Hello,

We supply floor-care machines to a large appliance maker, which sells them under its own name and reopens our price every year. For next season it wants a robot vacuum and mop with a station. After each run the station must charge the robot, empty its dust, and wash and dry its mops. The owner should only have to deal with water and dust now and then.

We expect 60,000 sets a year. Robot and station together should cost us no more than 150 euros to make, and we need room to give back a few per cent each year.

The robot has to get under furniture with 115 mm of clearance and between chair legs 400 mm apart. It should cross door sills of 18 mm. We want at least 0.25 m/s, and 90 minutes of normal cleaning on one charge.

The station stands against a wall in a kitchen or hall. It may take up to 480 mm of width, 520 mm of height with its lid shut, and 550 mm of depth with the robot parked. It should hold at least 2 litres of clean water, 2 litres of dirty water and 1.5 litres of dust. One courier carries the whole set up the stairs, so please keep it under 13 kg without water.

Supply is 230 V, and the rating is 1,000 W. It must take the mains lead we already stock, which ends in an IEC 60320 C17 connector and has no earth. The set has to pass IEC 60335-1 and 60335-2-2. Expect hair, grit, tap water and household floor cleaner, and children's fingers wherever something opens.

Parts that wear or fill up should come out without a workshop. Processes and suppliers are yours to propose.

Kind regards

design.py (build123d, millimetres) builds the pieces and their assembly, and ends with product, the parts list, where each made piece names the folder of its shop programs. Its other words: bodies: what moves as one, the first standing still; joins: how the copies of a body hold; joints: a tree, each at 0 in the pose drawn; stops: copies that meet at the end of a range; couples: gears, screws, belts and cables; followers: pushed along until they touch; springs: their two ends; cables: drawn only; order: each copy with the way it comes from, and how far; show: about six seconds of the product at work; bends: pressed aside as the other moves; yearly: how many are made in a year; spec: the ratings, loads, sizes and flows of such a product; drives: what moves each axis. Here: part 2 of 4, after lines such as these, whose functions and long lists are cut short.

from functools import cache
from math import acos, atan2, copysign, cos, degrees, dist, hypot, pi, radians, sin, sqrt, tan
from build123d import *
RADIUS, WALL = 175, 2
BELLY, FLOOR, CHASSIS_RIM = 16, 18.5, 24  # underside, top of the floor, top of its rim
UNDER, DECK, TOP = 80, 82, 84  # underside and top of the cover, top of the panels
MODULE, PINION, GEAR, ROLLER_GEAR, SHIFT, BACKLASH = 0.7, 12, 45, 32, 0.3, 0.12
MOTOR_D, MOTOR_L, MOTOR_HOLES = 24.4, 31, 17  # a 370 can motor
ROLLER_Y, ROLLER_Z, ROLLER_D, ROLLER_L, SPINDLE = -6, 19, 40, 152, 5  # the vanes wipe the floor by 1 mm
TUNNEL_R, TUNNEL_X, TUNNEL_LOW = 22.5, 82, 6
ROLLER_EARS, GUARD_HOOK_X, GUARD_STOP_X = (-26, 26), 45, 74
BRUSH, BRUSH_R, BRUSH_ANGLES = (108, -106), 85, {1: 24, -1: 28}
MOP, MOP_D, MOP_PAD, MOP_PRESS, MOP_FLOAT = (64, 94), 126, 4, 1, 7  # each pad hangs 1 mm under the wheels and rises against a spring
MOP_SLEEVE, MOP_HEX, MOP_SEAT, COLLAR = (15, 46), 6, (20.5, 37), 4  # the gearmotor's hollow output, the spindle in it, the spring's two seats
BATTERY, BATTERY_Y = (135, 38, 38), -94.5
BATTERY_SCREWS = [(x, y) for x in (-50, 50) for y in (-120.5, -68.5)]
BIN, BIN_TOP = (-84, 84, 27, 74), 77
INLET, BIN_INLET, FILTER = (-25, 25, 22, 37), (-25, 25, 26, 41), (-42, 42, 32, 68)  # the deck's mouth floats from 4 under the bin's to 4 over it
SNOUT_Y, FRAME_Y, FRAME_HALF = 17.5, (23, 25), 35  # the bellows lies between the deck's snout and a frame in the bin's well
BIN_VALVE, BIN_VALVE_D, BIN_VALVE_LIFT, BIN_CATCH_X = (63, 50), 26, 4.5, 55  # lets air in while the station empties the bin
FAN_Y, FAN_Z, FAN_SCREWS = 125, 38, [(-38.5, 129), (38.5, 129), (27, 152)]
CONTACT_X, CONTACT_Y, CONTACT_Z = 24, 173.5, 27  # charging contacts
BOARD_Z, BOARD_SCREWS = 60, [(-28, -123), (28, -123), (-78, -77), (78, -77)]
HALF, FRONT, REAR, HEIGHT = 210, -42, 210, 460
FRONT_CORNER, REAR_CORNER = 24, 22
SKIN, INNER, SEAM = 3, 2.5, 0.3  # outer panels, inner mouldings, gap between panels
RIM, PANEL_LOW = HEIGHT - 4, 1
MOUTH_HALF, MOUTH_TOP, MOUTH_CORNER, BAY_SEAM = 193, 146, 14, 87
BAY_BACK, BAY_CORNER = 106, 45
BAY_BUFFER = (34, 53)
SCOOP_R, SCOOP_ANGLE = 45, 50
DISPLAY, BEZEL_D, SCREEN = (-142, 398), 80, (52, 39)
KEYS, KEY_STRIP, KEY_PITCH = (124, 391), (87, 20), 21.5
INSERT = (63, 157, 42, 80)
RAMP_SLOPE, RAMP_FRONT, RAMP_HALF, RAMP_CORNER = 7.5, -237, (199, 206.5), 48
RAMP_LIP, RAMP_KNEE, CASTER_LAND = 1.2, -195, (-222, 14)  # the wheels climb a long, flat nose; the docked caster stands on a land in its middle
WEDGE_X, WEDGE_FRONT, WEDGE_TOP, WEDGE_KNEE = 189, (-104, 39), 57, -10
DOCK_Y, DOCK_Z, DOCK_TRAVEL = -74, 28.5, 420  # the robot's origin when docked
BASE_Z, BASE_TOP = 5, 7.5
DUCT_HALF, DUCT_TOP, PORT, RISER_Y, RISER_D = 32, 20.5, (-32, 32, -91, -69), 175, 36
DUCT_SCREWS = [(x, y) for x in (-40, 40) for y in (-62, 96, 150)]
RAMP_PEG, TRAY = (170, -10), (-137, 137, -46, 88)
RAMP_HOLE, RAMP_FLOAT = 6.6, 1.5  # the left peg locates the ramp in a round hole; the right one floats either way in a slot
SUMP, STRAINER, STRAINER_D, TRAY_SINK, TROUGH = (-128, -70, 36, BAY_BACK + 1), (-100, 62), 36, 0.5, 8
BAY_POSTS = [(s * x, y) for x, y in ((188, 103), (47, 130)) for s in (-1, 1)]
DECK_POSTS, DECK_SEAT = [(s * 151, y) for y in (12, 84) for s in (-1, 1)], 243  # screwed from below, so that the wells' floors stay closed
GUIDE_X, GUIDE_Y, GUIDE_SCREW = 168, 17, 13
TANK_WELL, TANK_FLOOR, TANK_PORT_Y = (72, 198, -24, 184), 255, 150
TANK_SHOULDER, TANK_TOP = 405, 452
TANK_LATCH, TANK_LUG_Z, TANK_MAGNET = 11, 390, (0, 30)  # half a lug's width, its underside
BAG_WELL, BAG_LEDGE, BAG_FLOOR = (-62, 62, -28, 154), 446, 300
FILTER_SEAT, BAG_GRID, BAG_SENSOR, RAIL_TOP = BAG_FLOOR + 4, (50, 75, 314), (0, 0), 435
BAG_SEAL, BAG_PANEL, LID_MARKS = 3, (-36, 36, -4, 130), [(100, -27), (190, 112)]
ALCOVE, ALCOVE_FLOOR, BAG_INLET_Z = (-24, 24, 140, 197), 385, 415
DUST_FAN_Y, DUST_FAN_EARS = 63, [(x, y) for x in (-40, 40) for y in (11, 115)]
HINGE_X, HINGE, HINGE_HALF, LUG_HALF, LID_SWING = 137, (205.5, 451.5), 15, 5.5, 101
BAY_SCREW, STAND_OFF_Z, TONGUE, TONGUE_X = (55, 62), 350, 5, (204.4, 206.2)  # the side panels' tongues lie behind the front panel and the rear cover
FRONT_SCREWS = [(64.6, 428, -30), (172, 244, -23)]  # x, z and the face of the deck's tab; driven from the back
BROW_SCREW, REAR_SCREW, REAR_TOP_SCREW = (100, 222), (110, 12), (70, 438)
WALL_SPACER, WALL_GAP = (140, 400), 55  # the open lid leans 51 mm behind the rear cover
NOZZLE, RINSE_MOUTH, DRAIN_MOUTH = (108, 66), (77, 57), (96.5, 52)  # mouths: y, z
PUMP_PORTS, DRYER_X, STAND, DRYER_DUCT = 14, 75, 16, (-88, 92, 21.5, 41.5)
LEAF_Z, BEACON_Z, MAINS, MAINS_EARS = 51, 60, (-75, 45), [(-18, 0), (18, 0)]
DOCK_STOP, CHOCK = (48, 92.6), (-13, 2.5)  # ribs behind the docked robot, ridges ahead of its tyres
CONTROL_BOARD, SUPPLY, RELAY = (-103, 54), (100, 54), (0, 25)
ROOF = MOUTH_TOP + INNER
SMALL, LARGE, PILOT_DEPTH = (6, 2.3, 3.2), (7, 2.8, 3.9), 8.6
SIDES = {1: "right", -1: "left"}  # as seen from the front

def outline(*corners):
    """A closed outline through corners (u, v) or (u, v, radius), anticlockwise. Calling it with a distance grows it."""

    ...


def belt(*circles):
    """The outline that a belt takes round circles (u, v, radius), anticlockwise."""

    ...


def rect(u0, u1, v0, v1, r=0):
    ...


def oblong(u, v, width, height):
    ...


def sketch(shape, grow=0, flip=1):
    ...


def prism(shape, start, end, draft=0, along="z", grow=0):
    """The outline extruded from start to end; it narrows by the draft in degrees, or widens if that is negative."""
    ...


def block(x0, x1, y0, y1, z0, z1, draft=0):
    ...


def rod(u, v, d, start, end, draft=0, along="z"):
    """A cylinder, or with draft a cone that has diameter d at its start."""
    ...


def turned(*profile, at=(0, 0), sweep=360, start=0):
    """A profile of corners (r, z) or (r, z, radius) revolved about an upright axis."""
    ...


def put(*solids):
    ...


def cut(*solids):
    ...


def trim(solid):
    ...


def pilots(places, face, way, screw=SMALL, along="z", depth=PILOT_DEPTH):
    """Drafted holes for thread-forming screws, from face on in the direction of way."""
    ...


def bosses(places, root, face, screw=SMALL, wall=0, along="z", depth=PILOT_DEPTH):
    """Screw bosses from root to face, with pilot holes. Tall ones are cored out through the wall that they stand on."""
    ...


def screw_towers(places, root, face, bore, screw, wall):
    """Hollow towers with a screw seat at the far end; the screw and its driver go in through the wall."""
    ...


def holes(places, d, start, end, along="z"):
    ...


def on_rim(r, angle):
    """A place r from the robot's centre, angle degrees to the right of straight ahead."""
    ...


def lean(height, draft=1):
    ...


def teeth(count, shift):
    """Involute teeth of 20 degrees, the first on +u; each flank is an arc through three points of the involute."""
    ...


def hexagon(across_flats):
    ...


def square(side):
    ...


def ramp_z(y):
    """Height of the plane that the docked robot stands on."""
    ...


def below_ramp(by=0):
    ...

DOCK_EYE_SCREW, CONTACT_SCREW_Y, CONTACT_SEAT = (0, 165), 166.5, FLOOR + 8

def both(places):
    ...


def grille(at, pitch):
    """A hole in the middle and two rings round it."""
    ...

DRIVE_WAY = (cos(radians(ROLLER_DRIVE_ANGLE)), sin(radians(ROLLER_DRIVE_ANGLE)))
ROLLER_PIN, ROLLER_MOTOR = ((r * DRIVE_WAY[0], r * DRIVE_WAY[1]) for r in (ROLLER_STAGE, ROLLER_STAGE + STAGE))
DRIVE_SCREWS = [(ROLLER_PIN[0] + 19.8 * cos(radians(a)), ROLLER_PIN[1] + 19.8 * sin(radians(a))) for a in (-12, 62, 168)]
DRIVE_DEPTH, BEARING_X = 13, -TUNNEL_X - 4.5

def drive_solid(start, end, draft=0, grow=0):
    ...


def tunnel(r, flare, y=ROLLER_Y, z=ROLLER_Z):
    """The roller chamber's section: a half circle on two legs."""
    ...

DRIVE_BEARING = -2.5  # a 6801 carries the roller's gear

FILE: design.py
@cache
def make_roller_gear_case():
    with BuildPart() as case:
        put(prism(tunnel(TUNNEL_R, -0.15, 0, 0), 0, WALL), prism(belt(*[(u, 0, 3.6) for u in ROLLER_EARS]), 0, WALL), *drive_solid(0, DRIVE_DEPTH, 1))
        put(rod(0, 0, 24.6, 0, DRIVE_BEARING - 1, 1))
        cut(*drive_solid(WALL, DRIVE_DEPTH, -1, -WALL - 0.1))
        put(*[rod(u, v, 5.9, 0, DRIVE_DEPTH, 1) for u, v in DRIVE_SCREWS], rod(*ROLLER_PIN, 6, WALL, 2.6))
        pilots(DRIVE_SCREWS, DRIVE_DEPTH, -1, depth=10)
        holes([(u, 0) for u in ROLLER_EARS] + ROLLER_MOTOR_SCREWS, 3.2, 0, WALL)
        cut(rod(0, 0, 20.94, DRIVE_BEARING, WALL), rod(0, 0, 18.6, DRIVE_BEARING - 1, 0), rod(*ROLLER_PIN, 3.04, 0.8, 3), rod(*ROLLER_MOTOR, 6.6, 0, WALL))
    return case.part


ROLLER_MOTOR_SCREWS = [(ROLLER_MOTOR[0] + k * MOTOR_HOLES / 2 * DRIVE_WAY[1], ROLLER_MOTOR[1] - k * MOTOR_HOLES / 2 * DRIVE_WAY[0]) for k in (-1, 1)]


@cache
def make_roller_gear_cover():
    with BuildPart() as cover:
        put(*drive_solid(DRIVE_DEPTH, DRIVE_DEPTH + WALL, grow=-0.1), *[rod(u, v, 6.4, DRIVE_DEPTH, DRIVE_DEPTH + WALL) for u, v in DRIVE_SCREWS])
        put(rod(*ROLLER_PIN, 6, DRIVE_DEPTH - 0.4, DRIVE_DEPTH + 3))
        holes([ROLLER_PIN], 3.04, 0, DRIVE_DEPTH + WALL)
        holes(DRIVE_SCREWS, SMALL[2], 0, 20)
    return cover.part


SOCKET_WAIST, ROLLER_TILT = (-1.8, -0.2), 12


@cache
def make_roller_gear():
    with BuildPart() as gear:
        loft([Pos(0, 0, z) * sketch(teeth(ROLLER_GEAR, -SHIFT), -lean(7.9 - z, 0.6)) for z in (2.9, 7.9)], ruled=True)
        put(rod(0, 0, 14.4, 2.9, DRIVE_BEARING + 5), rod(0, 0, 11.97, DRIVE_BEARING + 5, -3.3, 0.6))
        socket, (low, high) = square(SPINDLE + 0.5), SOCKET_WAIST  # waisted, so that the roller tilts in and out
        cut(prism(socket, low, high), prism(socket, low, -3.3, -ROLLER_TILT - 1), prism(socket, high, 4.4, -ROLLER_TILT - 1))
        cut(rod(0, 0, 16, 7.9, 4.4, 2))
    return gear.part


VANES = 6


def roller_section():
    r = ROLLER_D / 2
    vane = [(8.9, -1.2), (r, -0.6), (r, 0.6), (8.9, 1.2)]
    return [(u * cos(a) - v * sin(a), u * sin(a) + v * cos(a)) for a in (2 * pi * k / VANES for k in range(VANES)) for u, v in vane]


@cache
def make_roller():
    with BuildPart() as roller:
        with BuildSketch():
            Polygon(*roller_section(), align=None)
            Rectangle(SPINDLE - 0.1, SPINDLE - 0.1, mode=Mode.SUBTRACT)
        extrude(amount=ROLLER_L / 2, both=True)
    return roller.part


SPINDLE_ENDS = (8 - ROLLER_L / 2, TUNNEL_X + 1.5)


@cache
def make_roller_spindle():
    with BuildPart() as spindle:
        put(prism(square(SPINDLE), *SPINDLE_ENDS))
    return spindle.part


@cache
def make_roller_end():
    end = -ROLLER_L / 2
    with BuildPart() as cap:
        put(rod(0, 0, 20, end, end - 1.6), rod(0, 0, 8.2, end - 1.6, BEARING_X + 5, 1), rod(0, 0, 6.04, BEARING_X + 5, BEARING_X + 0.3), prism(square(SPINDLE + 0.1), end, SPINDLE_ENDS[0] - 0.5, 0.6))
        cut(rod(0, 0, 2.6, BEARING_X, end + 4, 0.5))
    return cap.part


@cache
def make_pivot_cap():
    with BuildPart() as cap:
        put(prism(rect(-3.5, 3.5, -12.5, 3.8, 2), 0, WALL), block(-1.2, 1.2, -10.3, -5.7, 0, -0.1))
        holes([(0, 0)], SMALL[2], 0, WALL)
    return cap.part


@cache
def make_bellows():  # its front lip is glued to the deck's snout, and its fold follows the deck's float; drawn at rest
    rise, (front, back), fold = BIN_INLET[2] - INLET[2], FRAME_Y, 4.5
    start = SNOUT_Y - 0.3
    middle = (start + front) / 2
    outside = [(start, WALL, 0), (middle - 1, fold + 0.8, 0.5), (middle + 1, fold + 0.8, 0.5), (front, WALL, 1), (back, WALL, 1), (BIN[2] + 0.8, WALL + 0.8, 1)]  # y, growth, share of the rise
    inside = [(start, 0, 0), (start + 0.8, 0, 0), (start + 0.8, WALL, 0), (middle - 0.5, fold, 0.5), (middle + 0.5, fold, 0.5), (front - 0.8, WALL, 1), (front - 0.8, 0.5, 1), (back, 0.5, 1), (BIN[2] + 0.8, 1.5, 1)]
    with BuildPart() as bellows:
        for sections, mode in ((outside, Mode.ADD), (inside, Mode.SUBTRACT)):
            faces = [Plane.XZ.offset(-y) * Pos(0, rise * share) * sketch(rect(*INLET, 2), grow) for y, grow, share in sections]
            for a, b in zip(faces, faces[1:]):
                if abs(a.center().Y - b.center().Y) > 0.01:
                    loft([a, b], ruled=True, mode=mode)
    return bellows.part


@cache
def make_bellows_frame():  # stands in two grooves, and the top cover keeps it down
    with BuildPart() as frame:
        put(prism(rect(0.15 - FRAME_HALF, FRAME_HALF - 0.15, FLOOR, UNDER - 0.1, 1), *FRAME_Y, along="y"))
        cut(prism(rect(*BIN_INLET, 2), *FRAME_Y, along="y", grow=WALL))
    return frame.part


# ------------------------------------------------------- Side brushes and mops
BRUSH_ROOT, BRUSH_BOW, BRUSH_DROOP, BRUSH_ARM_D = (9, 11.2), 140, 17, 4.6  # the arms bow down to the floor
BRISTLE_KNEE, BRISTLE_TIP = (64, 1.8), (BRUSH_R, 1)  # drawn as the floor bends them


def along_brush_arm(angle):
    """The plane across a brush arm, where it has bowed down by angle."""
    a = radians(angle)
    return Plane((BRUSH_ROOT[0] + BRUSH_BOW * sin(a), 0, BRUSH_ROOT[1] - BRUSH_BOW * (1 - cos(a))), (0, 1, 0), (cos(a), 0, -sin(a)))


def tuft_root():
    return Solid.make_cylinder(1.2, 6.2, along_brush_arm(BRUSH_DROOP).offset(-6))


@cache
def make_bristles():
    with BuildPart() as tuft:
        for plane, width, height in ((along_brush_arm(BRUSH_DROOP), 1.5, 1.3), (Plane((BRISTLE_KNEE[0], 0, BRISTLE_KNEE[1]), (0, 1, 0), (1, 0, -0.13)), 2.8, 1.1), (Plane((BRISTLE_TIP[0], 0, BRISTLE_TIP[1]), (0, 1, 0), (1, 0, 0)), 5, 1)):
            with BuildSketch(plane):
                Ellipse(width, height)
        loft(ruled=True)
        put(tuft_root())
    return tuft.part


@cache
def make_side_brush():
    arm = Solid.revolve(Face(Wire.make_circle(BRUSH_ARM_D / 2, along_brush_arm(0))), BRUSH_DROOP, Axis((BRUSH_ROOT[0], 0, BRUSH_ROOT[1] - BRUSH_BOW), (0, 1, 0)))
    with BuildPart() as brush:
        put(turned((0, 9), (4, 9), (4.2, 7), (11, 7, 1), (12, BRUSH_ROOT[1]), (11.8, 14.5, 0.5), (0, 14.5)))
        with PolarLocations(0, 3):
            put(arm)
            cut(tuft_root())
        cut(prism(square(6.1), 14.5, 11), turned((6.2, 9), (8.6, 9), (8.8, 14.5), (6, 14.5)))
        holes([(0, 0)], 3.3, 0, 12)
    return brush.part


DISC_Z = MOP_PAD - MOP_PRESS
SPINDLE_Z = (DISC_Z + 3, MOP_SLEEVE[1] + COLLAR)  # it stands on the disc's magnet


@cache
def make_mop_disc():
    r, web, rim, shoulder, hub = MOP_D / 2, DISC_Z + WALL, DISC_Z + 3.3, MOP_SLEEVE[0] - MOP_FLOAT, MOP_SEAT[0] - COLLAR - 0.1
    with BuildPart() as disc:
        put(turned((0, DISC_Z), (r - 3, DISC_Z), (r - 3.1, rim), (r - 4.9, rim), (r - 5, web), (6.9, web), (6.8, shoulder), (5.3, shoulder), (5.15, hub), (0, hub)))
        with PolarLocations(0, 6):
            put(block(6.5, r - 4, -0.7, 0.7, web, rim - 0.1))
        cut(prism(hexagon(MOP_HEX + 0.15), SPINDLE_Z[0], hub, -0.5), rod(0, 0, 6.1, DISC_Z, SPINDLE_Z[0]))
    return disc.part


@cache
def make_mop_spindle():
    with BuildPart() as spindle:
        put(prism(hexagon(MOP_HEX), *SPINDLE_Z))
    return spindle.part


COLLAR_FLAT = 4.9  # a flat keeps the gate's scar off the bore that the collar slides in


@cache
def make_mop_collar():  # one seats the spring, the other is the lower stop
    with BuildPart() as collar:
        put(rod(0, 0, 10.8, 0, COLLAR, 0.5))
        cut(prism(hexagon(MOP_HEX - 0.09), 0, COLLAR), block(-4, 4, COLLAR_FLAT, 7, 0, COLLAR, -0.5))
    return collar.part


@cache
def make_mop_pad():
    with BuildPart() as pad:
        with BuildSketch():
            Circle(MOP_D / 2)
            Circle(15, mode=Mode.SUBTRACT)
        extrude(amount=MOP_PAD)
    return pad.part


# ----------------------------------------------------- Bin, air path and battery
CATCH_Z = (BIN_TOP - 3.4, BIN_TOP - 1.6)


def bin_windows(side):
    """Through the front wall (-1) or the rear wall (1), for the cover's catches and the air."""
    y = BIN[2] if side < 0 else BIN[3]
    span = (y - 5 * side, y + 20 * side)
    catches = [prism(rect(x - 6, x + 6, *CATCH_Z), *span, along="y") for x in (-BIN_CATCH_X, BIN_CATCH_X)]
    return catches + ([prism(rect(*BIN_INLET, 2), *span, along="y")] if side < 0 else [prism(rect(*FILTER, 2), *span, along="y"), rod(*BIN_VALVE, BIN_VALVE_D + 0.2, *span, along="y")])


@cache
def make_dust_bin():
    with BuildPart() as dust_bin:
        put(prism(rect(*BIN, 6), BIN_TOP, FLOOR, 0.5))
        cut(prism(rect(*BIN, 6), BIN_TOP, FLOOR + WALL, 0.5, grow=-WALL))
        cut(*bin_windows(-1), *bin_windows(1))
    return dust_bin.part


@cache
def make_bin_cover():
    with BuildPart() as cover:
        put(prism(rect(*BIN, 6), BIN_TOP, BIN_TOP + WALL), prism(rect(*BIN, 6), BIN_TOP, BIN_TOP - 4, 0.5, grow=-0.1 - WALL))
        cut(prism(rect(*BIN, 6), BIN_TOP, BIN_TOP - 4, -1, grow=-1.6 - WALL))
        for s, y in ((-1, BIN[2] + WALL), (1, BIN[3] - WALL)):  # catches: the bin's long walls spring over them
            barb = outline(*[(y + s * u, z) for u, z in ((-0.5, CATCH_Z[0] + 0.1), (-0.1, CATCH_Z[0] + 0.1), (0.55, CATCH_Z[1] - 0.5), (0.55, CATCH_Z[1] - 0.05), (-0.5, CATCH_Z[1] - 0.05))][::s])
            put(*[prism(barb, x - 5.5, x + 5.5, along="x") for x in (-BIN_CATCH_X, BIN_CATCH_X)])
        for s in SIDES:  # finger grips
            put(prism(rect(s * 14, s * 40, 38, 58, 6), BIN_TOP, BIN_TOP - 10, 5, grow=WALL))
            cut(prism(rect(s * 14, s * 40, 38, 58, 6), BIN_TOP + WALL, BIN_TOP - 8, 5))
    return cover.part


INLET_FLAP = [(0.3 - BIN_INLET[1], BIN_INLET[2] + 0.3, 1.7), (BIN_INLET[1] - 0.3, BIN_INLET[2] + 0.3, 1.7), (BIN_INLET[1] - 0.3, BIN_INLET[3] + 6, 1.7), (0.3 - BIN_INLET[1], BIN_INLET[3] + 6, 1.7)]


@cache
def make_inlet_flap():  # a curtain that keeps the dirt in; the robot's fan swings it in, the station's out
    with BuildPart() as flap:
        put(prism(outline(*INLET_FLAP), 0, 0.8))
    return flap.part


# The bin's valve lies on its axis, z inward from the wall's outer face. Its spring holds it shut to 4 kPa: more than the robot's fan pulls, a fifth of the station's.
VALVE_SEAT, VALVE_SPRING_Z, STEM_D = 14, (2, 11.5), 5


@cache
def make_valve_cage():
    r, (retainer, spider) = BIN_VALVE_D / 2, VALVE_SPRING_Z
    with BuildPart() as cage:
        put(turned((r - 1.4, -1.1), (r + 1.5, -1.1), (r + 1.5, 0), (r, 0), (r - 0.25, VALVE_SEAT), (r - 1.65, VALVE_SEAT)))
        put(rod(0, 0, 7.7, VALVE_SEAT - 0.3, retainer + BIN_VALVE_LIFT, 0.5))
        with PolarLocations(0, 3):
            put(block(3, r - 1, -0.8, 0.8, spider, VALVE_SEAT - 0.3))
        cut(rod(0, 0, STEM_D + 0.3, retainer + BIN_VALVE_LIFT, VALVE_SEAT, -0.5))
    return cage.part


@cache
def make_valve_poppet():
    with BuildPart() as poppet:
        put(rod(0, 0, BIN_VALVE_D - 0.5, VALVE_SEAT, VALVE_SEAT + WALL), rod(0, 0, STEM_D + 0.15, VALVE_SEAT, -0.5, 0.5))
        cut(rod(0, 0, 2.2, VALVE_SEAT + WALL, 5, 0.5))
    return poppet.part


DUCT_FACE = BIN[3] + 2.9  # the gasket is squeezed by 30 %


@cache
def make_filter_gasket():
    with BuildPart() as gasket:
        put(prism(rect(*FILTER, 2), 0, 4, grow=3.5))
        cut(prism(rect(*FILTER, 2), 0, 4, grow=-1))
    return gasket.part


@cache
def make_fan_duct():
    hood, plenum = rect(-47, 47, DUCT_FACE, 93, 4), outline((-35, 85), (35, 85), (35, FAN_Y + 33, 32), (-35, FAN_Y + 33, 32))
    with BuildPart() as duct:
        put(prism(hood, FLOOR, 73, 0.5), prism(plenum, FLOOR, FAN_Z, 1), *[rod(x, y, 6.6, FLOOR, FAN_Z, 1) for x, y in FAN_SCREWS])
        put(*[prism(belt((x, y, 1), (x * 0.86, FAN_Y + (y - FAN_Y) * 0.86, 1)), FLOOR, FAN_Z, 1) for x, y in FAN_SCREWS])
        cut(prism(hood, FLOOR, 71, 0.5, grow=-WALL), prism(plenum, FLOOR, FAN_Z - WALL, 1, grow=-WALL))
        cut(prism(rect(*FILTER, 2), 70, 82, along="y", grow=-1), rod(0, FAN_Y, 30, FLOOR, FAN_Z))
        pilots(FAN_SCREWS, FLOOR, 1)
        pilots(FAN_SCREWS, FAN_Z, -1)
    return duct.part


@cache
def make_battery_cover():
    with BuildPart() as cover:
        put(prism(rect(-72, 72, BATTERY_Y - 23, BATTERY_Y + 23, 5), BELLY - WALL, BELLY))
        put(*[prism(belt((x, y, 4.2), (x, BATTERY_Y, 4.2)), BELLY - WALL, BELLY) for x, y in BATTERY_SCREWS])
        holes(BATTERY_SCREWS, SMALL[2], 0, BELLY)
    return cover.part


def strip(path, thickness, width):
    """A bent strip: its middle line through corners (u, v, radius), extruded to both sides."""
    ends = [Vector(b[0] - a[0], b[1] - a[1]).normalized() for a, b in zip(path, path[1:])]
    sides = []
    for side in (1, -1):
        corners = []
        for k, point in enumerate(path):
            into, out = ends[max(k - 1, 0)], ends[min(k, len(ends) - 1)]
            turn = atan2(into.cross(out).Z, into.dot(out))
            at = Vector(*point[:2]) + (Vector(into.Y, -into.X) + Vector(out.Y, -out.X)).normalized() * (side * thickness / 2 / cos(turn / 2))
            corners.append((at.X, at.Y, point[2] + side * thickness / 2 * (1 if turn > 0 else -1) if len(point) > 2 else 0))
        sides += corners[::side]
    return prism(outline(*sides), -width / 2, width / 2, along="x")


CONTACT = dict(thickness=0.5, width=14, radius=1, foot=12.5, height=9.5)


@cache
def make_robot_contact():
    t, reach = CONTACT["thickness"], CONTACT_Y - CONTACT_SCREW_Y
    with BuildPart() as contact:
        put(strip([(reach - CONTACT["foot"], t / 2), (reach - t / 2, t / 2, CONTACT["radius"] + t / 2), (reach - t / 2, CONTACT["height"])], t, CONTACT["width"]))
        holes([(0, 0)], SMALL[2], 0, t)
    return contact.part


MAIN_BOARD = [(-54, -151), (54, -151), (82, -125), (82, -72), (39, -72), (39, -88), (26, -100), (-26, -100), (-39, -88), (-39, -72), (-82, -72), (-82, -125)]
MAIN_RADIO, MAIN_ANTENNA = (47, -128), (54, -135)
MAIN_SOCKETS = {"roller": (46, -77), "fan": (-47, -77), "speaker": (46, -85), "charge": (-46, -85), "lidar": (47, -93), "docking eye": (52, -102), "battery": (-54, -103), "obstacle": (-14, -146)}
for s, side in SIDES.items():
    pairs = {"wheel": (61.5, -77), "mop": (56, -85), "rear cliff": (58.5, -93), "wall": (72, -93), "drop": (72, -101), "brush": (72, -109), "side cliff": (72, -117), "bumper": (64, -126), "front cliff": (42, -142)}
    MAIN_SOCKETS |= {f"{side} {name}": (s * x, y) for name, (x, y) in pairs.items()}


@cache
def make_main_board():
    with BuildPart() as board:
        put(prism(outline(*[(x, y, 1.5) for x, y in MAIN_BOARD]), 0, 1.6))
        holes(BOARD_SCREWS, 3.2, 0, 1.6)
    return board.part


# -------------------------------------------------------------------- Station
PLAN = outline((-HALF, FRONT, FRONT_CORNER), (HALF, FRONT, FRONT_CORNER), (HALF, REAR, REAR_CORNER), (-HALF, REAR, REAR_CORNER))
BAY = outline((-MOUTH_HALF, -30), (MOUTH_HALF, -30), (MOUTH_HALF, BAY_BACK, BAY_CORNER), (-MOUTH_HALF, BAY_BACK, BAY_CORNER))
DUCT = rect(-DUCT_HALF, DUCT_HALF, PORT[2], RISER_Y + 22, 6)
TANK_X, TANK_Y = (TANK_WELL[0] + TANK_WELL[1]) / 2, (TANK_WELL[2] + TANK_WELL[3]) / 2
PUMP_Y = TANK_PORT_Y + PUMP_PORTS / 2
PUMP_EARS, DRYER_EARS = [(0, -20), (0, 20)], [(-20, 150), (20, 180)]
CONTROL_SCREWS = [(x, y) for x in (-33, 33) for y in (-27, 27)]
SUPPLY_EARS, RELAY_EARS = [(0, -42.5), (0, 42.5)], [(-27, 0), (27, 0)]
SHELF = ROOF + 8  # what the bay's roof carries stands at this height
FEET = [(x, y) for x in (-185, 185) for y in (25, 185)]
GRILLE_X, GRILLE_Z, DRYER_BACK = range(56, 82, 5), 34.5, 122  # a grille behind each pad blows under it
CONTACT_SEATS = [(-CONTACT_X, LEAF_Z), (CONTACT_X, LEAF_Z), (0, BEACON_Z)]


def shifted(places, by):
    return [(x + by[0], y + by[1]) for x, y in places]


def scoop(depth=0):
    """All that lies in front of the bay's face and under its brow."""
    knee = MOUTH_TOP + SCOOP_R * tan(radians(SCOOP_ANGLE / 2))
    return prism(outline((-80, -10), (0.85, -10), (-0.7, knee, SCOOP_R), (-80, knee + 79.3 / tan(radians(SCOOP_ANGLE)))), -260, 260, along="x", grow=depth)


def bay_wall(z):
    """How far the bay's walls lean in at height z."""
    return lean(abs(z - BAY_SEAM), 0.5)


def well_wall(z):
    """How far a tank well's walls lean in at height z."""
    return lean(RIM - z)

def back_wall_holes(end=BAY_BACK + 5):
    """For the contacts' and the beacon's screws and leads, the two nozzles and the dryer's grilles."""
    rounds = [(at, SMALL[2]) for at in CONTACT_SEATS] + [(at, 3.5) for at in (*both([(CONTACT_X, LEAF_Z - 7)]), (0, BEACON_Z + 11))] + [(at, 8) for at in both([NOZZLE])]
    return [rod(*at, d, BAY_BACK - 2, end, along="y") for at, d in rounds] + [prism(oblong(s * x, GRILLE_Z, 3, 10), BAY_BACK - 2, end, along="y") for s in SIDES for x in GRILLE_X]


@cache
def make_station_base():
    inside = HALF - SKIN - SEAM
    with BuildPart() as base:
        put(prism(PLAN, BASE_Z, BASE_TOP, grow=-SKIN - SEAM), prism(BAY, BAY_SEAM, BASE_TOP, -0.5, grow=2.3))
        put(*[block(s * (MOUTH_HALF - 2), s * inside, -5, 3, BASE_TOP, BAY_SEAM, 0.5) for s in SIDES])  # cheeks
        trim(prism(outline((-0.7, 0), (220, 0), (220, BAY_SEAM), (0.06, BAY_SEAM)), -HALF, HALF, along="x"))
        cut(prism(BAY, BAY_SEAM, BASE_TOP, 0.5))
        put(prism(rect(-46, 46, PORT[2] - 8, 10, 8), BASE_Z, BASE_TOP), *[prism(belt((x, y, 8), (x, 10, 8)), BASE_Z, BASE_TOP) for x, y in both([RAMP_PEG])])
        put(prism(DUCT, BASE_TOP, DUCT_TOP, 1, grow=INNER), rod(0, RISER_Y, RISER_D + 5.4, DUCT_TOP, DUCT_TOP + 12, 1))  # dust duct in the floor
        put(*(prism(rect(*PORT, 6), DUCT_TOP, 40, 1, grow=2.2) & below_ramp(SEAL_SUNK)).solids())
        cut(prism(DUCT, BASE_Z, DUCT_TOP - INNER, 1), prism(rect(*PORT, 6), BASE_Z, 40, 1), rod(0, RISER_Y, RISER_D - 4, BASE_Z, 40), rod(0, RISER_Y, RISER_D + 0.2, DUCT_TOP, 40, -0.5))
        put(*[block(x - 1, x + 1, 2, SUMP[2] + 1 if x < 0 else TRAY[3] - 6, BASE_TOP, DUCT_TOP, 1) for x in (-115, -80, 80, 115)])  # carry the wash tray
        put(prism(rect(*SUMP), BASE_TOP, DUCT_TOP, 1))  # the tray drains into a sump
        cut(prism(rect(SUMP[0] + 2.2, SUMP[1] - 2.2, SUMP[2] + 2.2, BAY_BACK - 0.9, 2), BASE_TOP, DUCT_TOP, -0.5))
        holes(DECK_POSTS, 8, BASE_Z, BASE_TOP)  # for the driver
        put(*[rod(x, y, 6.2, BASE_TOP, BASE_TOP + 8, 1) for x, y in DUCT_SCREWS])
        pilots(DUCT_SCREWS, BASE_Z, 1)
        holes([(-RAMP_PEG[0], RAMP_PEG[1])], RAMP_HOLE, BASE_Z, BASE_TOP)
        cut(prism(oblong(*RAMP_PEG, RAMP_HOLE + 2 * RAMP_FLOAT, RAMP_HOLE), BASE_Z, BASE_TOP))
        bosses(BAY_POSTS, BASE_TOP, BAY_SEAM, LARGE, INNER)
        bosses(both(shifted(PUMP_EARS, (TANK_X, PUMP_Y))) + shifted(DRYER_EARS, (DRYER_X, 0)), BASE_TOP, STAND, LARGE)
        for s in SIDES:  # lugs for the rear cover
            put(block(s * REAR_SCREW[0] - 3.7, s * REAR_SCREW[0] + 3.7, REAR - SKIN - 11, REAR - SKIN - SEAM, BASE_TOP, REAR_SCREW[1] + 3.5, 1))
            cut(rod(s * REAR_SCREW[0], REAR_SCREW[1], LARGE[1], REAR, REAR - SKIN - 12, along="y"))
            holes([(GUIDE_Y, BAY_SEAM - GUIDE_SCREW)], SMALL[2], s * 190, s * 200, "x")
            holes([BAY_SCREW], LARGE[2], s * 190, s * 200, "x")
        stop = outline((TRAY[3] + 0.4, BASE_TOP), (BAY_BACK + 1, BASE_TOP), (BAY_BACK + 1, 82), (DOCK_STOP[1] + 0.2, 82), (DOCK_STOP[1], 58), (TRAY[3] + 0.8, 50))
        for x in (-DOCK_STOP[0], DOCK_STOP[0]):  # stop the tray, and the robot before it overbends the charging leaves
            put(*(prism(stop, x - 2, x + 2, along="x") & block(x - 1.6, x + 1.6, 80, 120, BASE_TOP, 83, 0.5)).solids())
        cut(*back_wall_holes())
    return base.part


@cache
def make_contact_holder():
    with BuildPart() as holder:
        put(prism(belt(*[(x, z - LEAF_Z, 4) for x, z in CONTACT_SEATS]), 0, WALL))
        put(*[rod(x, z - LEAF_Z, SMALL[0], WALL, 8, 1) for x, z in CONTACT_SEATS])
        pilots(shifted(CONTACT_SEATS, (0, -LEAF_Z)), 0, 1, depth=8)
    return holder.part


def bay_back():
    """All that lies in front of the outer face of the bay's back wall."""
    return prism(outline((80, 0), (BAY_BACK + 2.3 + bay_wall(0), 0), (BAY_BACK + 2.3, BAY_SEAM), (80, BAY_SEAM)), -120, 120, along="x")


@cache
def make_dryer_duct():
    with BuildPart() as duct:
        put(prism(rect(*DRYER_DUCT, 4), BAY_BACK + 2, DRYER_BACK, 1, "y"))
        cut(prism(rect(*DRYER_DUCT, 4), BAY_BACK + 2, DRYER_BACK - WALL, 1, "y", -WALL), bay_back())
        cut(prism(rect(DRYER_X - 13, DRYER_X + 13, DRYER_DUCT[2] + 3, DRYER_DUCT[3] - 3, 2), DRYER_BACK - WALL, DRYER_BACK, along="y"))
    return duct.part


def bay_room(grow=0):
    mouth = outline((-MOUTH_HALF - 0.3, 0), (MOUTH_HALF + 0.3, 0), (MOUTH_HALF + 0.3, MOUTH_TOP, MOUTH_CORNER), (-MOUTH_HALF - 0.3, MOUTH_TOP, MOUTH_CORNER))
    return (prism(BAY, BAY_SEAM, 160, 0.5, grow=grow) & prism(mouth, -40, 120, along="y", grow=grow)).solid()


BROW_TAB = -27


@cache
def make_bay_surround():
    with BuildPart() as bay:
        put(*(scoop(INNER) & prism(PLAN, BAY_SEAM, 230, grow=-SKIN - 0.2)).solids(), bay_room(INNER))
        put(*[prism(rect(x + copysign(4.5, x), x - copysign(14, x), min(y - 14, BAY_BACK - 1), y + 4.5, 3), BAY_SEAM, BAY_SEAM + INNER) for x, y in BAY_POSTS])
        for s in SIDES:  # tabs for the front panel
            x, z = s * BROW_SCREW[0], BROW_SCREW[1]
            put(block(x - 9, x + 9, BROW_TAB, BROW_TAB + 2.2, z + 6, 180, -0.5))
            cut(prism(outline((x - 1.95, z - 1.95, 1.9), (x + 1.95, z - 1.95, 1.9), (x + 2.1, z + 7), (x - 2.1, z + 7)), BROW_TAB - 2, BROW_TAB + 5, along="y"))
        cut(scoop(), bay_room())
        put(*[block(s * BAY_BUFFER[0], s * BAY_BUFFER[1], BAY_BACK - 2, BAY_BACK + 1, MOUTH_TOP, 116, 1) for s in SIDES])
        bosses(shifted(SUPPLY_EARS, SUPPLY) + shifted(RELAY_EARS, RELAY), ROOF, SHELF, LARGE)
        screw_towers(DECK_POSTS, ROOF, DECK_SEAT, 8, LARGE, INNER)
        bosses(shifted(CONTROL_SCREWS, CONTROL_BOARD), ROOF, SHELF)
        holes(BAY_POSTS, LARGE[2], BAY_SEAM, BAY_SEAM + INNER)
        holes([(GUIDE_Y, BAY_SEAM + GUIDE_SCREW)], SMALL[2], -200, 200, "x")
    return bay.part


@cache
def make_guide_bracket():
    """Half of a guide roller's bracket: x runs from the bay's wall inward, z from the seam."""
    reach, plan = MOUTH_HALF - GUIDE_X, outline((0, -14), (29, -13.6, 3), (29, 13.6, 3), (0, 14))
    slope = lambda down: prism(outline((-1, -1), (31, -1), (31, 10.4 - down), (-1, 20.3 - down)), -20, 20, along="y")
    with BuildPart() as bracket:
        put(*(prism(plan, 0, 22, 0.5) & slope(0)).solids())
        cut(*(prism(plan, 0, 22, 0.5, grow=-WALL) & slope(2.1)).solids(), block(20, 32, -11.6, 11.6, 0, 6, 1))
        put(*[s for part in (block(1, 9.5, -2.8, 2.8, GUIDE_SCREW - 2.8, 22, -1), rod(reach, 0, 6, 6, 22, -1)) for s in (part & slope(1)).solids()])
        cut(rod(0, GUIDE_SCREW, SMALL[1], 0, 8.4, along="x"), rod(reach, 0, 3.1, 6, 9.2))
    return bracket.part


GUIDE_WEB = 1.2  # half the web between the roller's hub and its rim


@cache
def make_guide_roller():
    with BuildPart() as roller:
        put(turned((1.6, -5.7), (3.6, -5.7), (3.8, -GUIDE_WEB), (8.8, -GUIDE_WEB), (9, -5.5), (10.9, -5.5, 1), (11, 0), (10.9, 5.5, 1), (9, 5.5), (8.8, GUIDE_WEB), (3.8, GUIDE_WEB), (3.6, 5.7), (1.6, 5.7)))
    return roller.part


def tower_skin(y0, y1):
    return ((prism(PLAN, PANEL_LOW, RIM) - prism(PLAN, 0, HEIGHT, grow=-SKIN)) & block(-250, 250, y0, y1, 0, HEIGHT)).solids()


def grooves(edge, face, heights):
    """Gussets in a panel's two corners, from its edge to its face; each is slotted for a side panel's tongue."""
    way = 1 if face > edge else -1
    for s, z in ((s, z) for s in SIDES for z in heights):
        gusset = prism(rect(s * (TONGUE_X[0] - 4), s * (HALF - 1), z - 0.8, z + 0.8), edge + way * 0.4, face, -0.5, "y") & prism(PLAN, 0, HEIGHT, grow=1 - SKIN)
        put(*(gusset - prism(rect(s * (TONGUE_X[0] - 0.1), s * HALF, z - 2, z + 2), edge + way * (TONGUE + 0.3), edge, -2, "y")).solids())


KEY_PLACES = [((k - 1.5) * KEY_PITCH, 0) for k in range(4)]


@cache
def make_front_panel():
    (x, z), inside = DISPLAY, FRONT + SKIN
    with BuildPart() as panel:
        put(*tower_skin(-60, FRONT + FRONT_CORNER))
        cut(scoop())
        put(rod(x, z, BEZEL_D + 5, inside, inside + 1.5, along="y"))
        cut(rod(x, z, BEZEL_D + 0.4, FRONT, FRONT + 2, along="y"), prism(rect(x - 28, x + 28, z - 21.5, z + 21.5, 1), FRONT, inside + 2, 1, "y", 0.1))
        cut(prism(oblong(*KEYS, *KEY_STRIP), FRONT, FRONT + 1, along="y", grow=0.3))
        put(*[prism(rect(u - 0.8, u + 0.8, 215, RIM - 6), inside, inside + 3, along="y") for u in (-67, 0, 67)])
        bosses(both([BROW_SCREW]), inside, BROW_TAB - 0.1, LARGE, along="y")
        for u, v, tab in FRONT_SCREWS:
            bosses(both([(u, v)]), inside, tab - 0.05, LARGE, along="y", depth=tab - inside)
        grooves(FRONT + FRONT_CORNER, FRONT, range(215, 450, 75))
    return panel.part


@cache
def make_display_bezel():
    with BuildPart() as bezel:
        with BuildSketch():
            Circle(BEZEL_D / 2)
            RectangleRounded(*SCREEN, 0.8, mode=Mode.SUBTRACT)
        extrude(amount=1.5)
    return bezel.part


@cache
def make_key_strip():
    with BuildPart() as keys:
        put(prism(oblong(0, 0, *KEY_STRIP), 0, 1.4))
        cut(*[rod(u, v, 11, 1.4, 1.1, 45) for u, v in KEY_PLACES])  # finger rests
    return keys.part


TONGUES = [(FRONT + FRONT_CORNER + SEAM, -1, 205, RIM - 7), (REAR - REAR_CORNER - SEAM, 1, 15, RIM - 7)]  # edge, way, from z, to z


def side_panel():
    inside = HALF - SKIN
    put(block(inside, HALF, FRONT + FRONT_CORNER + SEAM, REAR - REAR_CORNER - SEAM, PANEL_LOW, RIM))
    cut(scoop())
    put(*[prism(rect(12, 180, z - 0.8, z + 0.8), inside, inside - 3, along="x") for z in (25, 130, 240, 400, 448)])
    put(prism(rect(12, 150, STAND_OFF_Z - 0.9, STAND_OFF_Z + 0.9), inside, TANK_WELL[1] + INNER - well_wall(STAND_OFF_Z) + 0.1, 1, "x"))  # bears on the tank's well
    for edge, way, low, high in TONGUES:
        put(prism(rect(edge - way * WALL, edge, low, high), inside, TONGUE_X[1], along="x"), prism(rect(edge - way * WALL, edge + way * (SEAM + TONGUE), low, high), *TONGUE_X, along="x"))
    bosses([BAY_SCREW], inside, MOUTH_HALF + 2.35 + bay_wall(BAY_SCREW[1]), LARGE, along="x")


@cache
def make_right_side_panel():
    with BuildPart() as panel:
        side_panel()
        cut(prism(rect(*INSERT, 6), HALF - SKIN, HALF, along="x", grow=0.15))
    return panel.part


@cache
def make_left_side_panel():
    with BuildPart() as panel:
        side_panel()
        mirror(about=Plane.YZ, mode=Mode.REPLACE)
    return panel.part


@cache
def make_side_insert():
    with BuildPart() as insert:
        put(prism(rect(*INSERT, 6), HALF - SKIN, HALF, along="x"), prism(rect(*INSERT, 6), HALF - SKIN - 1.5, HALF - SKIN, along="x", grow=2.5))
        cut(prism(rect(*INSERT, 6), HALF - SKIN - 1.5, HALF - WALL, along="x", grow=-WALL))
    return insert.part


@cache
def make_rear_cover():
    inside = REAR - SKIN
    with BuildPart() as cover:
        put(*tower_skin(REAR - REAR_CORNER, 250))
        put(*[prism(rect(x - 0.8, x + 0.8, 25, 440), inside, inside - 3, along="y") for x in (-170, -45, 45, 170)])
        grooves(REAR - REAR_CORNER, REAR, range(35, 450, 81))
        put(*[rod(x, z, 7, inside, inside - high, along="y") for at, high in ((REAR_SCREW, SEAM + 0.02), (REAR_TOP_SCREW, SEAM + 0.2)) for x, z in both([at])])  # bear on the lugs
        holes(both([REAR_SCREW, REAR_TOP_SCREW]), LARGE[2], inside - 1, REAR, "y")
        put(*[rod(x, z, 6.4, inside, inside - 5, 1, "y") for x, z in shifted(MAINS_EARS, MAINS)])
        pilots(shifted(MAINS_EARS, MAINS), REAR, -1, along="y")
        cut(prism(outline((REAR - 2, RIM), (REAR, RIM - 2), (REAR, RIM)), -HALF, HALF, along="x"))  # the lid swings past
        cut(*[block(s * HINGE_X - HINGE_HALF - 0.7, s * HINGE_X + HINGE_HALF + 0.7, 200, 220, HINGE[1] - 4.5, HEIGHT) for s in SIDES])
        cut(prism(rect(MAINS[0] - 13.7, MAINS[0] + 13.7, MAINS[1] - 15.7, MAINS[1] + 15.7, 1), inside, REAR, along="y"))
        cut(*[prism(oblong(x, z, 44, 3.5), inside, REAR, along="y") for x in (-130, -78, 78, 130) for z in range(170, 230, 9)])  # exhaust
        put(*[rod(x, z, 26, inside + 1, REAR + WALL_GAP, 1, "y") for x, z in both([WALL_SPACER])])  # spacers keep the wall clear of the open lid
        cut(*[rod(x, z, 21, inside, REAR + WALL_GAP - INNER, 1, "y") for x, z in both([WALL_SPACER])])  # cored out from inside
    return cover.part


SPOKES = [22.5 + a for a in range(0, 360, 45)]


def tank_well(side):
    return rect(side * TANK_WELL[0], side * TANK_WELL[1], *TANK_WELL[2:], 20)


def rear_lug_cores(start):
    """In each of the deck's lugs for the rear cover: the screw's hole, and two that core it out."""
    x, z = REAR_TOP_SCREW
    return [rod(s * x, z + up, d, start, REAR - SKIN - 12, along="y") for s in SIDES for up, d in ((0, LARGE[1]), (5.8, 3.6), (11.6, 3.6))]


@cache
def make_top_deck():
    under, (y, z) = RIM - INNER, HINGE
    wells = [(tank_well(s), RIM, TANK_FLOOR, 0) for s in SIDES] + [(rect(*BAG_WELL, 18), RIM, BAG_LEDGE, 0), (rect(*BAG_WELL, 18), BAG_LEDGE, BAG_FLOOR, -5), (rect(*ALCOVE, 6), RIM, ALCOVE_FLOOR, 0)]
    with BuildPart() as deck:
        put(prism(PLAN, under, RIM, grow=-SKIN - SEAM), *[prism(shape, top, floor - INNER, 1, grow=grow + INNER) for shape, top, floor, grow in wells])
        cut(*[prism(shape, top, floor, 1, grow=grow) for shape, top, floor, grow in wells])
        bosses(DECK_POSTS, TANK_FLOOR - INNER, DECK_SEAT, LARGE)
        for s in SIDES:  # ribs centre a tank before it meets its port
            x, knee = s * TANK_X, TANK_FLOOR + 14
            funnel = [prism(tank_well(s), knee, end, draft, grow=-well_wall(knee) - 3) for end, draft in ((TANK_FLOOR, 1), (knee + 24, -8.5))]
            ribs = [block(x - 61, x + 61, y - 1, y + 1, TANK_FLOOR, knee + 24, 0.5) for y in (20, 140)] + [block(x - 1, x + 1, TANK_Y - 102, TANK_Y + 102, TANK_FLOOR, knee + 24, 0.5)]
            put(*[solid for rib in ribs for solid in rib.cut(*funnel).solids()])
        for x, port in both([(TANK_X, TANK_PORT_Y)]):  # tank ports
            put(rod(x, port, 7.9, TANK_FLOOR, TANK_FLOOR + 6.5, 1), rod(x, port, 7.67, TANK_FLOOR + 6.5, TANK_FLOOR + 9, 22), rod(x, port, 6.9, TANK_FLOOR - INNER, TANK_FLOOR - 14, 1))
            holes([(x, port)], 3.6, TANK_FLOOR - 14, TANK_FLOOR + 9)
        put(*[block(s * 21.5, s * 24.6, y - 0.5, y + 0.5, BAG_LEDGE, ALCOVE_FLOOR, -0.5) for s in SIDES for y in (162, 188)])  # carry the duct hatch
        put(rod(0, RISER_Y, RISER_D + 5.4, ALCOVE_FLOOR - INNER, ALCOVE_FLOOR - 13, 1))
        cut(rod(0, RISER_Y, RISER_D + 0.2, ALCOVE_FLOOR - INNER, ALCOVE_FLOOR - 13, -0.5), rod(0, RISER_Y, RISER_D - 4, ALCOVE_FLOOR - 13, ALCOVE_FLOOR))
        holes(grille((0, DUST_FAN_Y), 9.3), 7, BAG_FLOOR - INNER, BAG_FLOOR)  # no finger reaches the fan
        put(turned((42.6, BAG_FLOOR), (44.6, BAG_FLOOR), (44.5, FILTER_SEAT), (42.7, FILTER_SEAT), at=(0, DUST_FAN_Y)))  # a ring and spokes hold the filter off the floor
        put(*[Pos(0, DUST_FAN_Y) * Rot(0, 0, a) * block(23.5, 43.5, -0.9, 0.9, BAG_FLOOR, FILTER_SEAT, 1) for a in SPOKES])
        bag_room = prism(rect(*BAG_WELL, 18), BAG_LEDGE, BAG_FLOOR, 1, grow=-8)  # and ribs hold the bag off the walls
        put(*[solid for y in range(3, 124, 24) for solid in ((block(-60, 60, y - 1.1, y + 1.1, BAG_FLOOR, 370, 0.5) & prism(rect(*BAG_WELL, 18), BAG_LEDGE, BAG_FLOOR, 1, grow=-4)) - bag_room).solids()])
        holes([BAG_SENSOR], 8.2, BAG_FLOOR - INNER, BAG_FLOOR)
        bosses(DUST_FAN_EARS, BAG_FLOOR - INNER, BAG_FLOOR - 11.5, LARGE)
        for s in SIDES:
            x = s * HINGE_X
            cut(block(x - HINGE_HALF - 0.7, x + HINGE_HALF + 0.7, y - 6, 220, under, RIM))
            put(*(prism(outline((y - 9, z + 2), (y - 2, z - 3.3, 3), (y + 3.2, z - 3.3, 3), (y + 3.3, z + 3.3), (y - 9, z + 3.3)), x - 9, x + 9, along="x") & block(x - LUG_HALF, x + LUG_HALF, 180, 220, RIM, 440, 1)).solids())
            put(*[block(x + k * 4 - 1.1, x + k * 4 + 1.1, TANK_WELL[3] + 1, y - 1.8, under, z - 3.2, 1) for k in (-1, 1)])  # tie the lug to the tank well
            cut(rod(y, z, 3.03, x - LUG_HALF - 1, x + LUG_HALF + 1, along="x"))
            for (u, v, tab), root in zip(FRONT_SCREWS, (under, TANK_FLOOR - INNER)):  # tabs for the front panel
                put(block(s * u - 6.4, s * u + 6.4, tab, tab + INNER, v - 5, root, -0.5))
                cut(rod(s * u, v, LARGE[2], tab - 2, tab + 4, along="y"))
            u, v, tab = FRONT_SCREWS[0]
            put(*[block(s * u + k * 5, s * u + k * 6.4, tab - 6, tab + 1, v - 5, under, -0.5) for k in (-1, 1)])
            put(block(s * REAR_TOP_SCREW[0] - 3.9, s * REAR_TOP_SCREW[0] + 3.9, REAR - SKIN - 11, REAR - SKIN - SEAM, under, REAR_TOP_SCREW[1] - 3.8, 1))  # lug for the rear cover
        cut(*rear_lug_cores(REAR))
    return deck.part


SEAL = rect(*BAG_WELL, 18)


@cache
def make_station_lid():
    under, (y, z) = RIM + 1, HINGE
    with BuildPart() as lid:
        with BuildSketch(Plane.XY.offset(under)):
            add(sketch(PLAN))
        extrude(amount=HEIGHT - under)
        fillet(lid.edges().group_by(Axis.Z)[-1], 1)
        put(prism(SEAL, under, under - 2, 0.5, grow=-2.95), *[rod(x, v, 8, under, RIM) for x, v in both([(195, -27)])])  # the rib locates the bag's cover
        cut(prism(SEAL, under, under - 2, -0.5, grow=-4.5), *[rod(x, v, 10, under, under + 0.2) for x, v in both(LID_MARKS)])
        put(*[prism(rect(s * 66, s * 196, 130, y - 2.6, 8), under, under - 0.75) for s in SIDES])  # thicker where the hinges load it
        knuckle = prism(outline((y - 3.2, z - 3.3, 3.1), (y + 3.2, z - 3.3, 3.1), (y + 3.4, under), (y - 3.4, under)), -HALF, HALF, along="x")
        for x, k in ((s * HINGE_X, k) for s in SIDES for k in (-1, 1)):
            put(*[leaf for u in (LUG_HALF + 0.3, HINGE_HALF - 3.9) for leaf in (knuckle & block(x + k * u, x + k * (u + 3.9), 190, 220, under, 440, 1)).solids()])
        cut(rod(y, z, 3.2, -HALF, HALF, along="x"))
    return lid.part


BAG_COVER_Z = BAG_LEDGE + 0.9 * BAG_SEAL


@cache
def make_bag_cover():  # welded to the lid by its rim and its ribs, it bears the fan's suction
    top, low, (x0, x1, y0, y1) = RIM + 1, BAG_COVER_Z, BAG_WELL
    with BuildPart() as cover:
        put(prism(SEAL, top, low, 1, grow=-0.7))
        cut(prism(SEAL, top, low + WALL, 0.5, grow=-0.7 - WALL), turned((2, low), (3.8, low), (3.5, low + 0.5), (2.3, low + 0.5), at=(0, DUST_FAN_Y)))
        put(*[block(x0 + 7, x1 - 7, y - 0.8, y + 0.8, low + WALL, top, 0.5) for y in range(y0 + 26, y1 - 10, 26)], *[block(x - 0.8, x + 0.8, y0 + 7, y1 - 7, low + WALL, top, 0.5) for x in (-20, 20)])
    return cover.part


@cache
def make_bag_seal():
    with BuildPart() as seal:
        put(prism(SEAL, 0, BAG_SEAL, grow=-1))
        cut(prism(rect(*BAG_PANEL, 2), 0, BAG_SEAL))
    return seal.part


@cache
def make_bag_grid():  # carries the bag over the filter, so that the air passes round it
    half, reach, top = BAG_GRID
    plate, filter_top = rect(-half, half, -reach, reach, 12), FILTER_SEAT + RINGS["motor filter"][2]
    with BuildPart() as grid:
        with PolarLocations(0, len(SPOKES), start_angle=SPOKES[0]):
            put(block(12, 100, -0.8, 0.8, top - WALL, BAG_FLOOR, 0.5))
        cut(rod(0, 0, RINGS["motor filter"][0] + 2, BAG_FLOOR, filter_top - 0.3, 1))
        trim(prism(plate, top, BAG_FLOOR, 1))
        put(prism(plate, top, top - WALL, 1))
        holes([(0, 0), *[on_rim(34, a) for a in range(0, 360, 45)], *[(0, s * (DUST_FAN_Y - BAG_SENSOR[1])) for s in SIDES]], 16, top - WALL, top)
    return grid.part


HOLDER_BACK = BAG_WELL[3] - 5
HOLDER_FACE, BAG_COLLAR = HOLDER_BACK - 3.6, HOLDER_BACK - 7


@cache
def make_bag_holder():
    back, face = HOLDER_BACK, HOLDER_FACE
    with BuildPart() as holder:
        put(*(block(-34, 34, back - 20, back, BAG_LEDGE, ALCOVE_FLOOR - 5, 1) & block(-50, 50, face, 170, RAIL_TOP, 300, 0.5)).solids())
        put(*(block(-34, 34, back - 20, back, BAG_LEDGE, ALCOVE_FLOOR - 5, 1) & block(-33.8, 33.8, face, 170, RAIL_TOP, BAG_LEDGE, 1)).solids())
        put(block(-23.6, 23.6, back - 1, back + 9, BAG_LEDGE - WALL, BAG_LEDGE))
        for s in SIDES:  # rails for the bag's collar, which hangs on them by its shoulders
            put(block(s * 27, s * 33.6, BAG_COLLAR - 2.5, back - 2, RAIL_TOP, BAG_INLET_Z - 18, 0.5))
            cut(*(block(s * 20, s * 30.5, BAG_COLLAR - 0.1, back, RAIL_TOP, 380, -0.5) & block(-50, 50, 100, face, RAIL_TOP, 380, -0.5)).solids())
        cut(rod(0, BAG_INLET_Z, 32, 130, 160, along="y"))
    return holder.part


@cache
def make_inlet_seal():  # the bag's collar slides over its bevel and squeezes it
    with BuildPart() as seal:
        put(turned((16, 0), (22, 0), (22, 0.5), (18, 2.3, 0.5), (16, 2.3, 0.5)))
    return seal.part


@cache
def make_duct_hatch():
    shape = rect(ALCOVE[0], ALCOVE[1], BAG_WELL[3], ALCOVE[3], 6)
    with BuildPart() as hatch:
        put(prism(shape, RIM, BAG_LEDGE, 1, grow=-0.15))
        cut(prism(shape, RIM - WALL, BAG_LEDGE, -1, grow=-WALL - 0.3))
        for s in SIDES:  # finger grips
            put(prism(rect(s * 3, s * 16, 166, 186, 3), RIM - 1, RIM - 7, 5, grow=1.6))
            cut(prism(rect(s * 3, s * 16, 166, 186, 3), RIM, RIM - 5, 5))
    return hatch.part


TANK_HALF, TANK_END, TANK_VENT = 59.5, 100.5, (0, -30)
TANK = rect(-TANK_HALF, TANK_HALF, -TANK_END, TANK_END, 17)
VALVE, TANK_WALL = (0, TANK_PORT_Y - TANK_Y), 2.2
TANK_RIM, TANK_GASKET = -lean(TANK_TOP - TANK_SHOULDER), (1.5, 3)  # the outline's growth at the shoulder; the gasket's width and height
TANK_SKIRT = TANK_RIM - TANK_WALL - 0.8 * TANK_GASKET[0]


@cache
def make_tank():
    end = TANK_END + TANK_RIM
    with BuildPart() as tank:
        put(prism(TANK, TANK_SHOULDER, TANK_FLOOR, 1, grow=TANK_RIM))
        put(*[block(-TANK_LATCH, TANK_LATCH, s * (end - 1), s * (end + 1), TANK_SHOULDER, TANK_LUG_Z, 0.5) for s in SIDES])  # lugs for the top's latches
        cut(prism(TANK, TANK_SHOULDER, TANK_FLOOR + TANK_WALL, 1, grow=TANK_RIM - TANK_WALL))
        put(rod(*VALVE, 22, TANK_FLOOR + 1, TANK_FLOOR + 7.5, 1), rod(*TANK_MAGNET, 10, TANK_FLOOR + 1, TANK_FLOOR + 5.2, 1))
        cut(rod(*VALVE, 16, TANK_FLOOR, TANK_FLOOR + 7.5), rod(*VALVE, 19.3, TANK_FLOOR, TANK_FLOOR + 1.5), rod(*TANK_MAGNET, 6.1, TANK_FLOOR, TANK_FLOOR + 3.2))
    return tank.part


@cache
def make_tank_top():  # comes off whole, for filling and cleaning
    end, skirt, low = TANK_END + TANK_RIM, TANK_SHOULDER - TANK_GASKET[1] - 2, TANK_LUG_Z - 6
    with BuildPart() as top:
        put(prism(TANK, TANK_TOP, TANK_SHOULDER, 1), prism(TANK, TANK_SHOULDER, skirt, 1, grow=TANK_SKIRT))
        for s in SIDES:  # a loop at each end springs over the tank's lug
            latch = [(0.16, TANK_LUG_Z - 2), (1.1, low), (2.2, low), (1.9, TANK_LUG_Z), (1.9, TANK_SHOULDER + 5), (-1, TANK_SHOULDER + 8), (-1, TANK_SHOULDER), (0.04, TANK_SHOULDER)]
            put(prism(outline(*[(s * (end + u), z) for u, z in latch][::s]), -TANK_LATCH - 5, TANK_LATCH + 5, along="x"))
            cut(block(-TANK_LATCH - 0.3, TANK_LATCH + 0.3, s * (end - 0.5), s * (end + 3), TANK_LUG_Z - 0.05, TANK_SHOULDER))
        cut(prism(TANK, TANK_TOP, TANK_SHOULDER + TANK_WALL, 1, grow=-TANK_WALL), prism(TANK, TANK_SHOULDER, skirt, -0.5, grow=TANK_SKIRT - 1.7))
        cut(prism(outline((-68, TANK_SHOULDER + 9, 16), (68, TANK_SHOULDER + 9, 16), (82, TANK_TOP + 1), (-82, TANK_TOP + 1)), -70, 70, along="x"))
        cut(block(-29, 29, -110, 110, TANK_TOP - 3, TANK_TOP))  # seats for the handle
        holes([TANK_VENT], 1.5, TANK_SHOULDER, TANK_SHOULDER + TANK_WALL)
    return top.part


@cache
def make_tank_handle():
    with BuildPart() as handle:
        with BuildSketch(Plane.XY.offset(TANK_TOP - 3)):
            with BuildLine():
                Polyline((28.9, 95), (28.9, 100.4), (-28.9, 100.4), (-28.9, 95))
                ThreePointArc((-28.9, 95), (-16, 0), (-28.9, -95))
                Polyline((-28.9, -95), (-28.9, -100.4), (28.9, -100.4), (28.9, -95))
                ThreePointArc((28.9, -95), (16, 0), (28.9, 95))
            make_face()
        extrude(amount=3)
        put(*[block(x - 0.9, x + 0.9, -97.9, 97.9, TANK_TOP - 3, TANK_TOP - 11, 1) for x in (-12, 12)])
        cut(*[block(-30, 30, y - 0.75, y + 0.75, TANK_TOP - 0.4, TANK_TOP) for y in range(-78, 79, 6)])  # grip
    return handle.part


@cache
def make_tank_gasket():  # stretched over the top's skirt, and squeezed by a fifth in the tank
    width, height = TANK_GASKET
    with BuildPart() as gasket:
        put(prism(TANK, TANK_SHOULDER, TANK_SHOULDER - height / 2, grow=TANK_SKIRT + width), prism(TANK, TANK_SHOULDER - height / 2, TANK_SHOULDER - height, 22, grow=TANK_SKIRT + width))
        cut(prism(TANK, TANK_SHOULDER, TANK_SHOULDER - height, 1, grow=TANK_SKIRT - 0.05))
    return gasket.part


@cache
def make_wash_tray():  # the nozzle fills a level, studded trough that crosses both pads from rim to rim; the spill drains through a strainer
    pad_y, reach, half = DOCK_Y + MOP[1] * cos(radians(RAMP_SLOPE)), MOP[0] + MOP_D / 2, TROUGH / 2
    body, pan = prism(rect(*TRAY, 12), 55, DUCT_TOP, 1), prism(rect(*TRAY, 12), 55, DUCT_TOP + WALL, 1, grow=-WALL)
    near, far, feed, back = pad_y - half, pad_y + half, (NOZZLE[0] + half + 1, NOZZLE[0] - half - 1), TRAY[3] + 10
    trough = outline((-reach, near, 2), (reach, near, 2), (reach, far, 2), (feed[0], far, 3), (feed[0], back), (feed[1], back), (feed[1], far, 3), (-reach, far, 2))
    with BuildPart() as tray:
        put(body)
        cut(pan)
        put(*(prism(trough, DUCT_TOP + 1, 55, 1, grow=WALL) & body).solids())
        cut(*((prism(trough, 55, 30, 1, grow=0.1) & pan) - below_ramp(3.5)).solids(), *(prism(trough, DUCT_TOP, 55, 1) & below_ramp(3.5 + WALL)).solids())
        for x in (-MOP[0], MOP[0]):
            put(*[block(x + s * u - 1.2, x + s * u + 1.2, pad_y - 1.5, pad_y + 1.5, ramp_z(pad_y) - 4.5, 45, 2) for s in SIDES for u in range(17 + 3 * (s > 0), 61, 6)])  # scrub the pads
            put(*[prism(belt(*[(x + u, pad_y + v, 1.05) for u, v in (on_rim(24, a), on_rim(56, a))]), DUCT_TOP + 1, 52, 0.5) for a in (-55, 55)])  # and wring them
        trim(below_ramp(TRAY_SINK))
        cut(block(SUMP[0] + 8, feed[1] - 5, TRAY[3] - 5, back, GRILLE_Z - 5, 60, -1), block(SUMP[0] + 8, SUMP[1] - 10, TRAY[3] - 5, back, GRILLE_Z - 7.5, 60, -1))  # lets warm air in, and an overflow out into the sump
        cut(rod(*STRAINER, STRAINER_D + 0.4, DUCT_TOP + 1, DUCT_TOP + WALL), rod(*STRAINER, STRAINER_D - 5, DUCT_TOP, DUCT_TOP + 1))
    return tray.part


RAMP = outline((-RAMP_HALF[0], RAMP_FRONT, RAMP_CORNER), (RAMP_HALF[0], RAMP_FRONT, RAMP_CORNER), (RAMP_HALF[1], -1), (-RAMP_HALF[1], -1))
PORT_WINDOW, SEAL_WIDTH, SEAL_SUNK = (-ROLLER_L / 2 - 1, ROLLER_L / 2 + 1, -23, 13), 13, 1.2  # the port's seal, in the robot's frame; its recess lets the docked roller turn freely


def ramp_top(y):
    """Height of the wheels' track."""
    return min(ramp_z(y), RAMP_LIP + (ramp_z(RAMP_KNEE) - RAMP_LIP) * (y - RAMP_FRONT) / (RAMP_KNEE - RAMP_FRONT))

def ramp_body(inset=0, low=0):
    """The ramp with its two wedges, made smaller by inset."""
    slope = outline((RAMP_FRONT - 6, -20), (10, -20), (10, ramp_z(10)), (RAMP_KNEE, ramp_z(RAMP_KNEE), 60), (RAMP_FRONT - 6, ramp_top(RAMP_FRONT - 6)))
    wedge = outline((WEDGE_FRONT[0] - 2, -20), (10, -20), (10, WEDGE_TOP), (WEDGE_KNEE, WEDGE_TOP, 10), (*WEDGE_FRONT, 4))
    wedges = [(prism(wedge, s * 150, s * 230, along="x", grow=-inset) & block(s * (WEDGE_X + inset), s * 240, -130, 30, 0, 70, 1)).solid() for s in SIDES]
    knee, half = CASTER_LAND
    crest = outline((RAMP_FRONT - 6, -20), (RAMP_KNEE + 8, -20), (RAMP_KNEE + 8, ramp_z(RAMP_KNEE + 8) - 0.02), (knee, ramp_z(knee) - 0.02, 8), (RAMP_FRONT - 6, -0.2))
    flanks = outline((-half - 60, -10), (half + 60, -10), (half, 14), (-half, 14))
    land = (prism(crest, -80, 80, along="x", grow=-inset) & prism(flanks, -250, -180, along="y", grow=-inset)).solid()
    return (prism(slope, -230, 230, along="x", grow=-inset).fuse(*wedges, land) & prism(RAMP, low, 70, 1, grow=-inset)).solid()


def ramp_notches():
    """Where the ramp lies over the base's two tongues."""
    half = 8.5 + RAMP_FLOAT
    return [block(x - half, x + half, -6, 2, 0, BASE_TOP + 0.3, 1) for x, y in both([RAMP_PEG])]
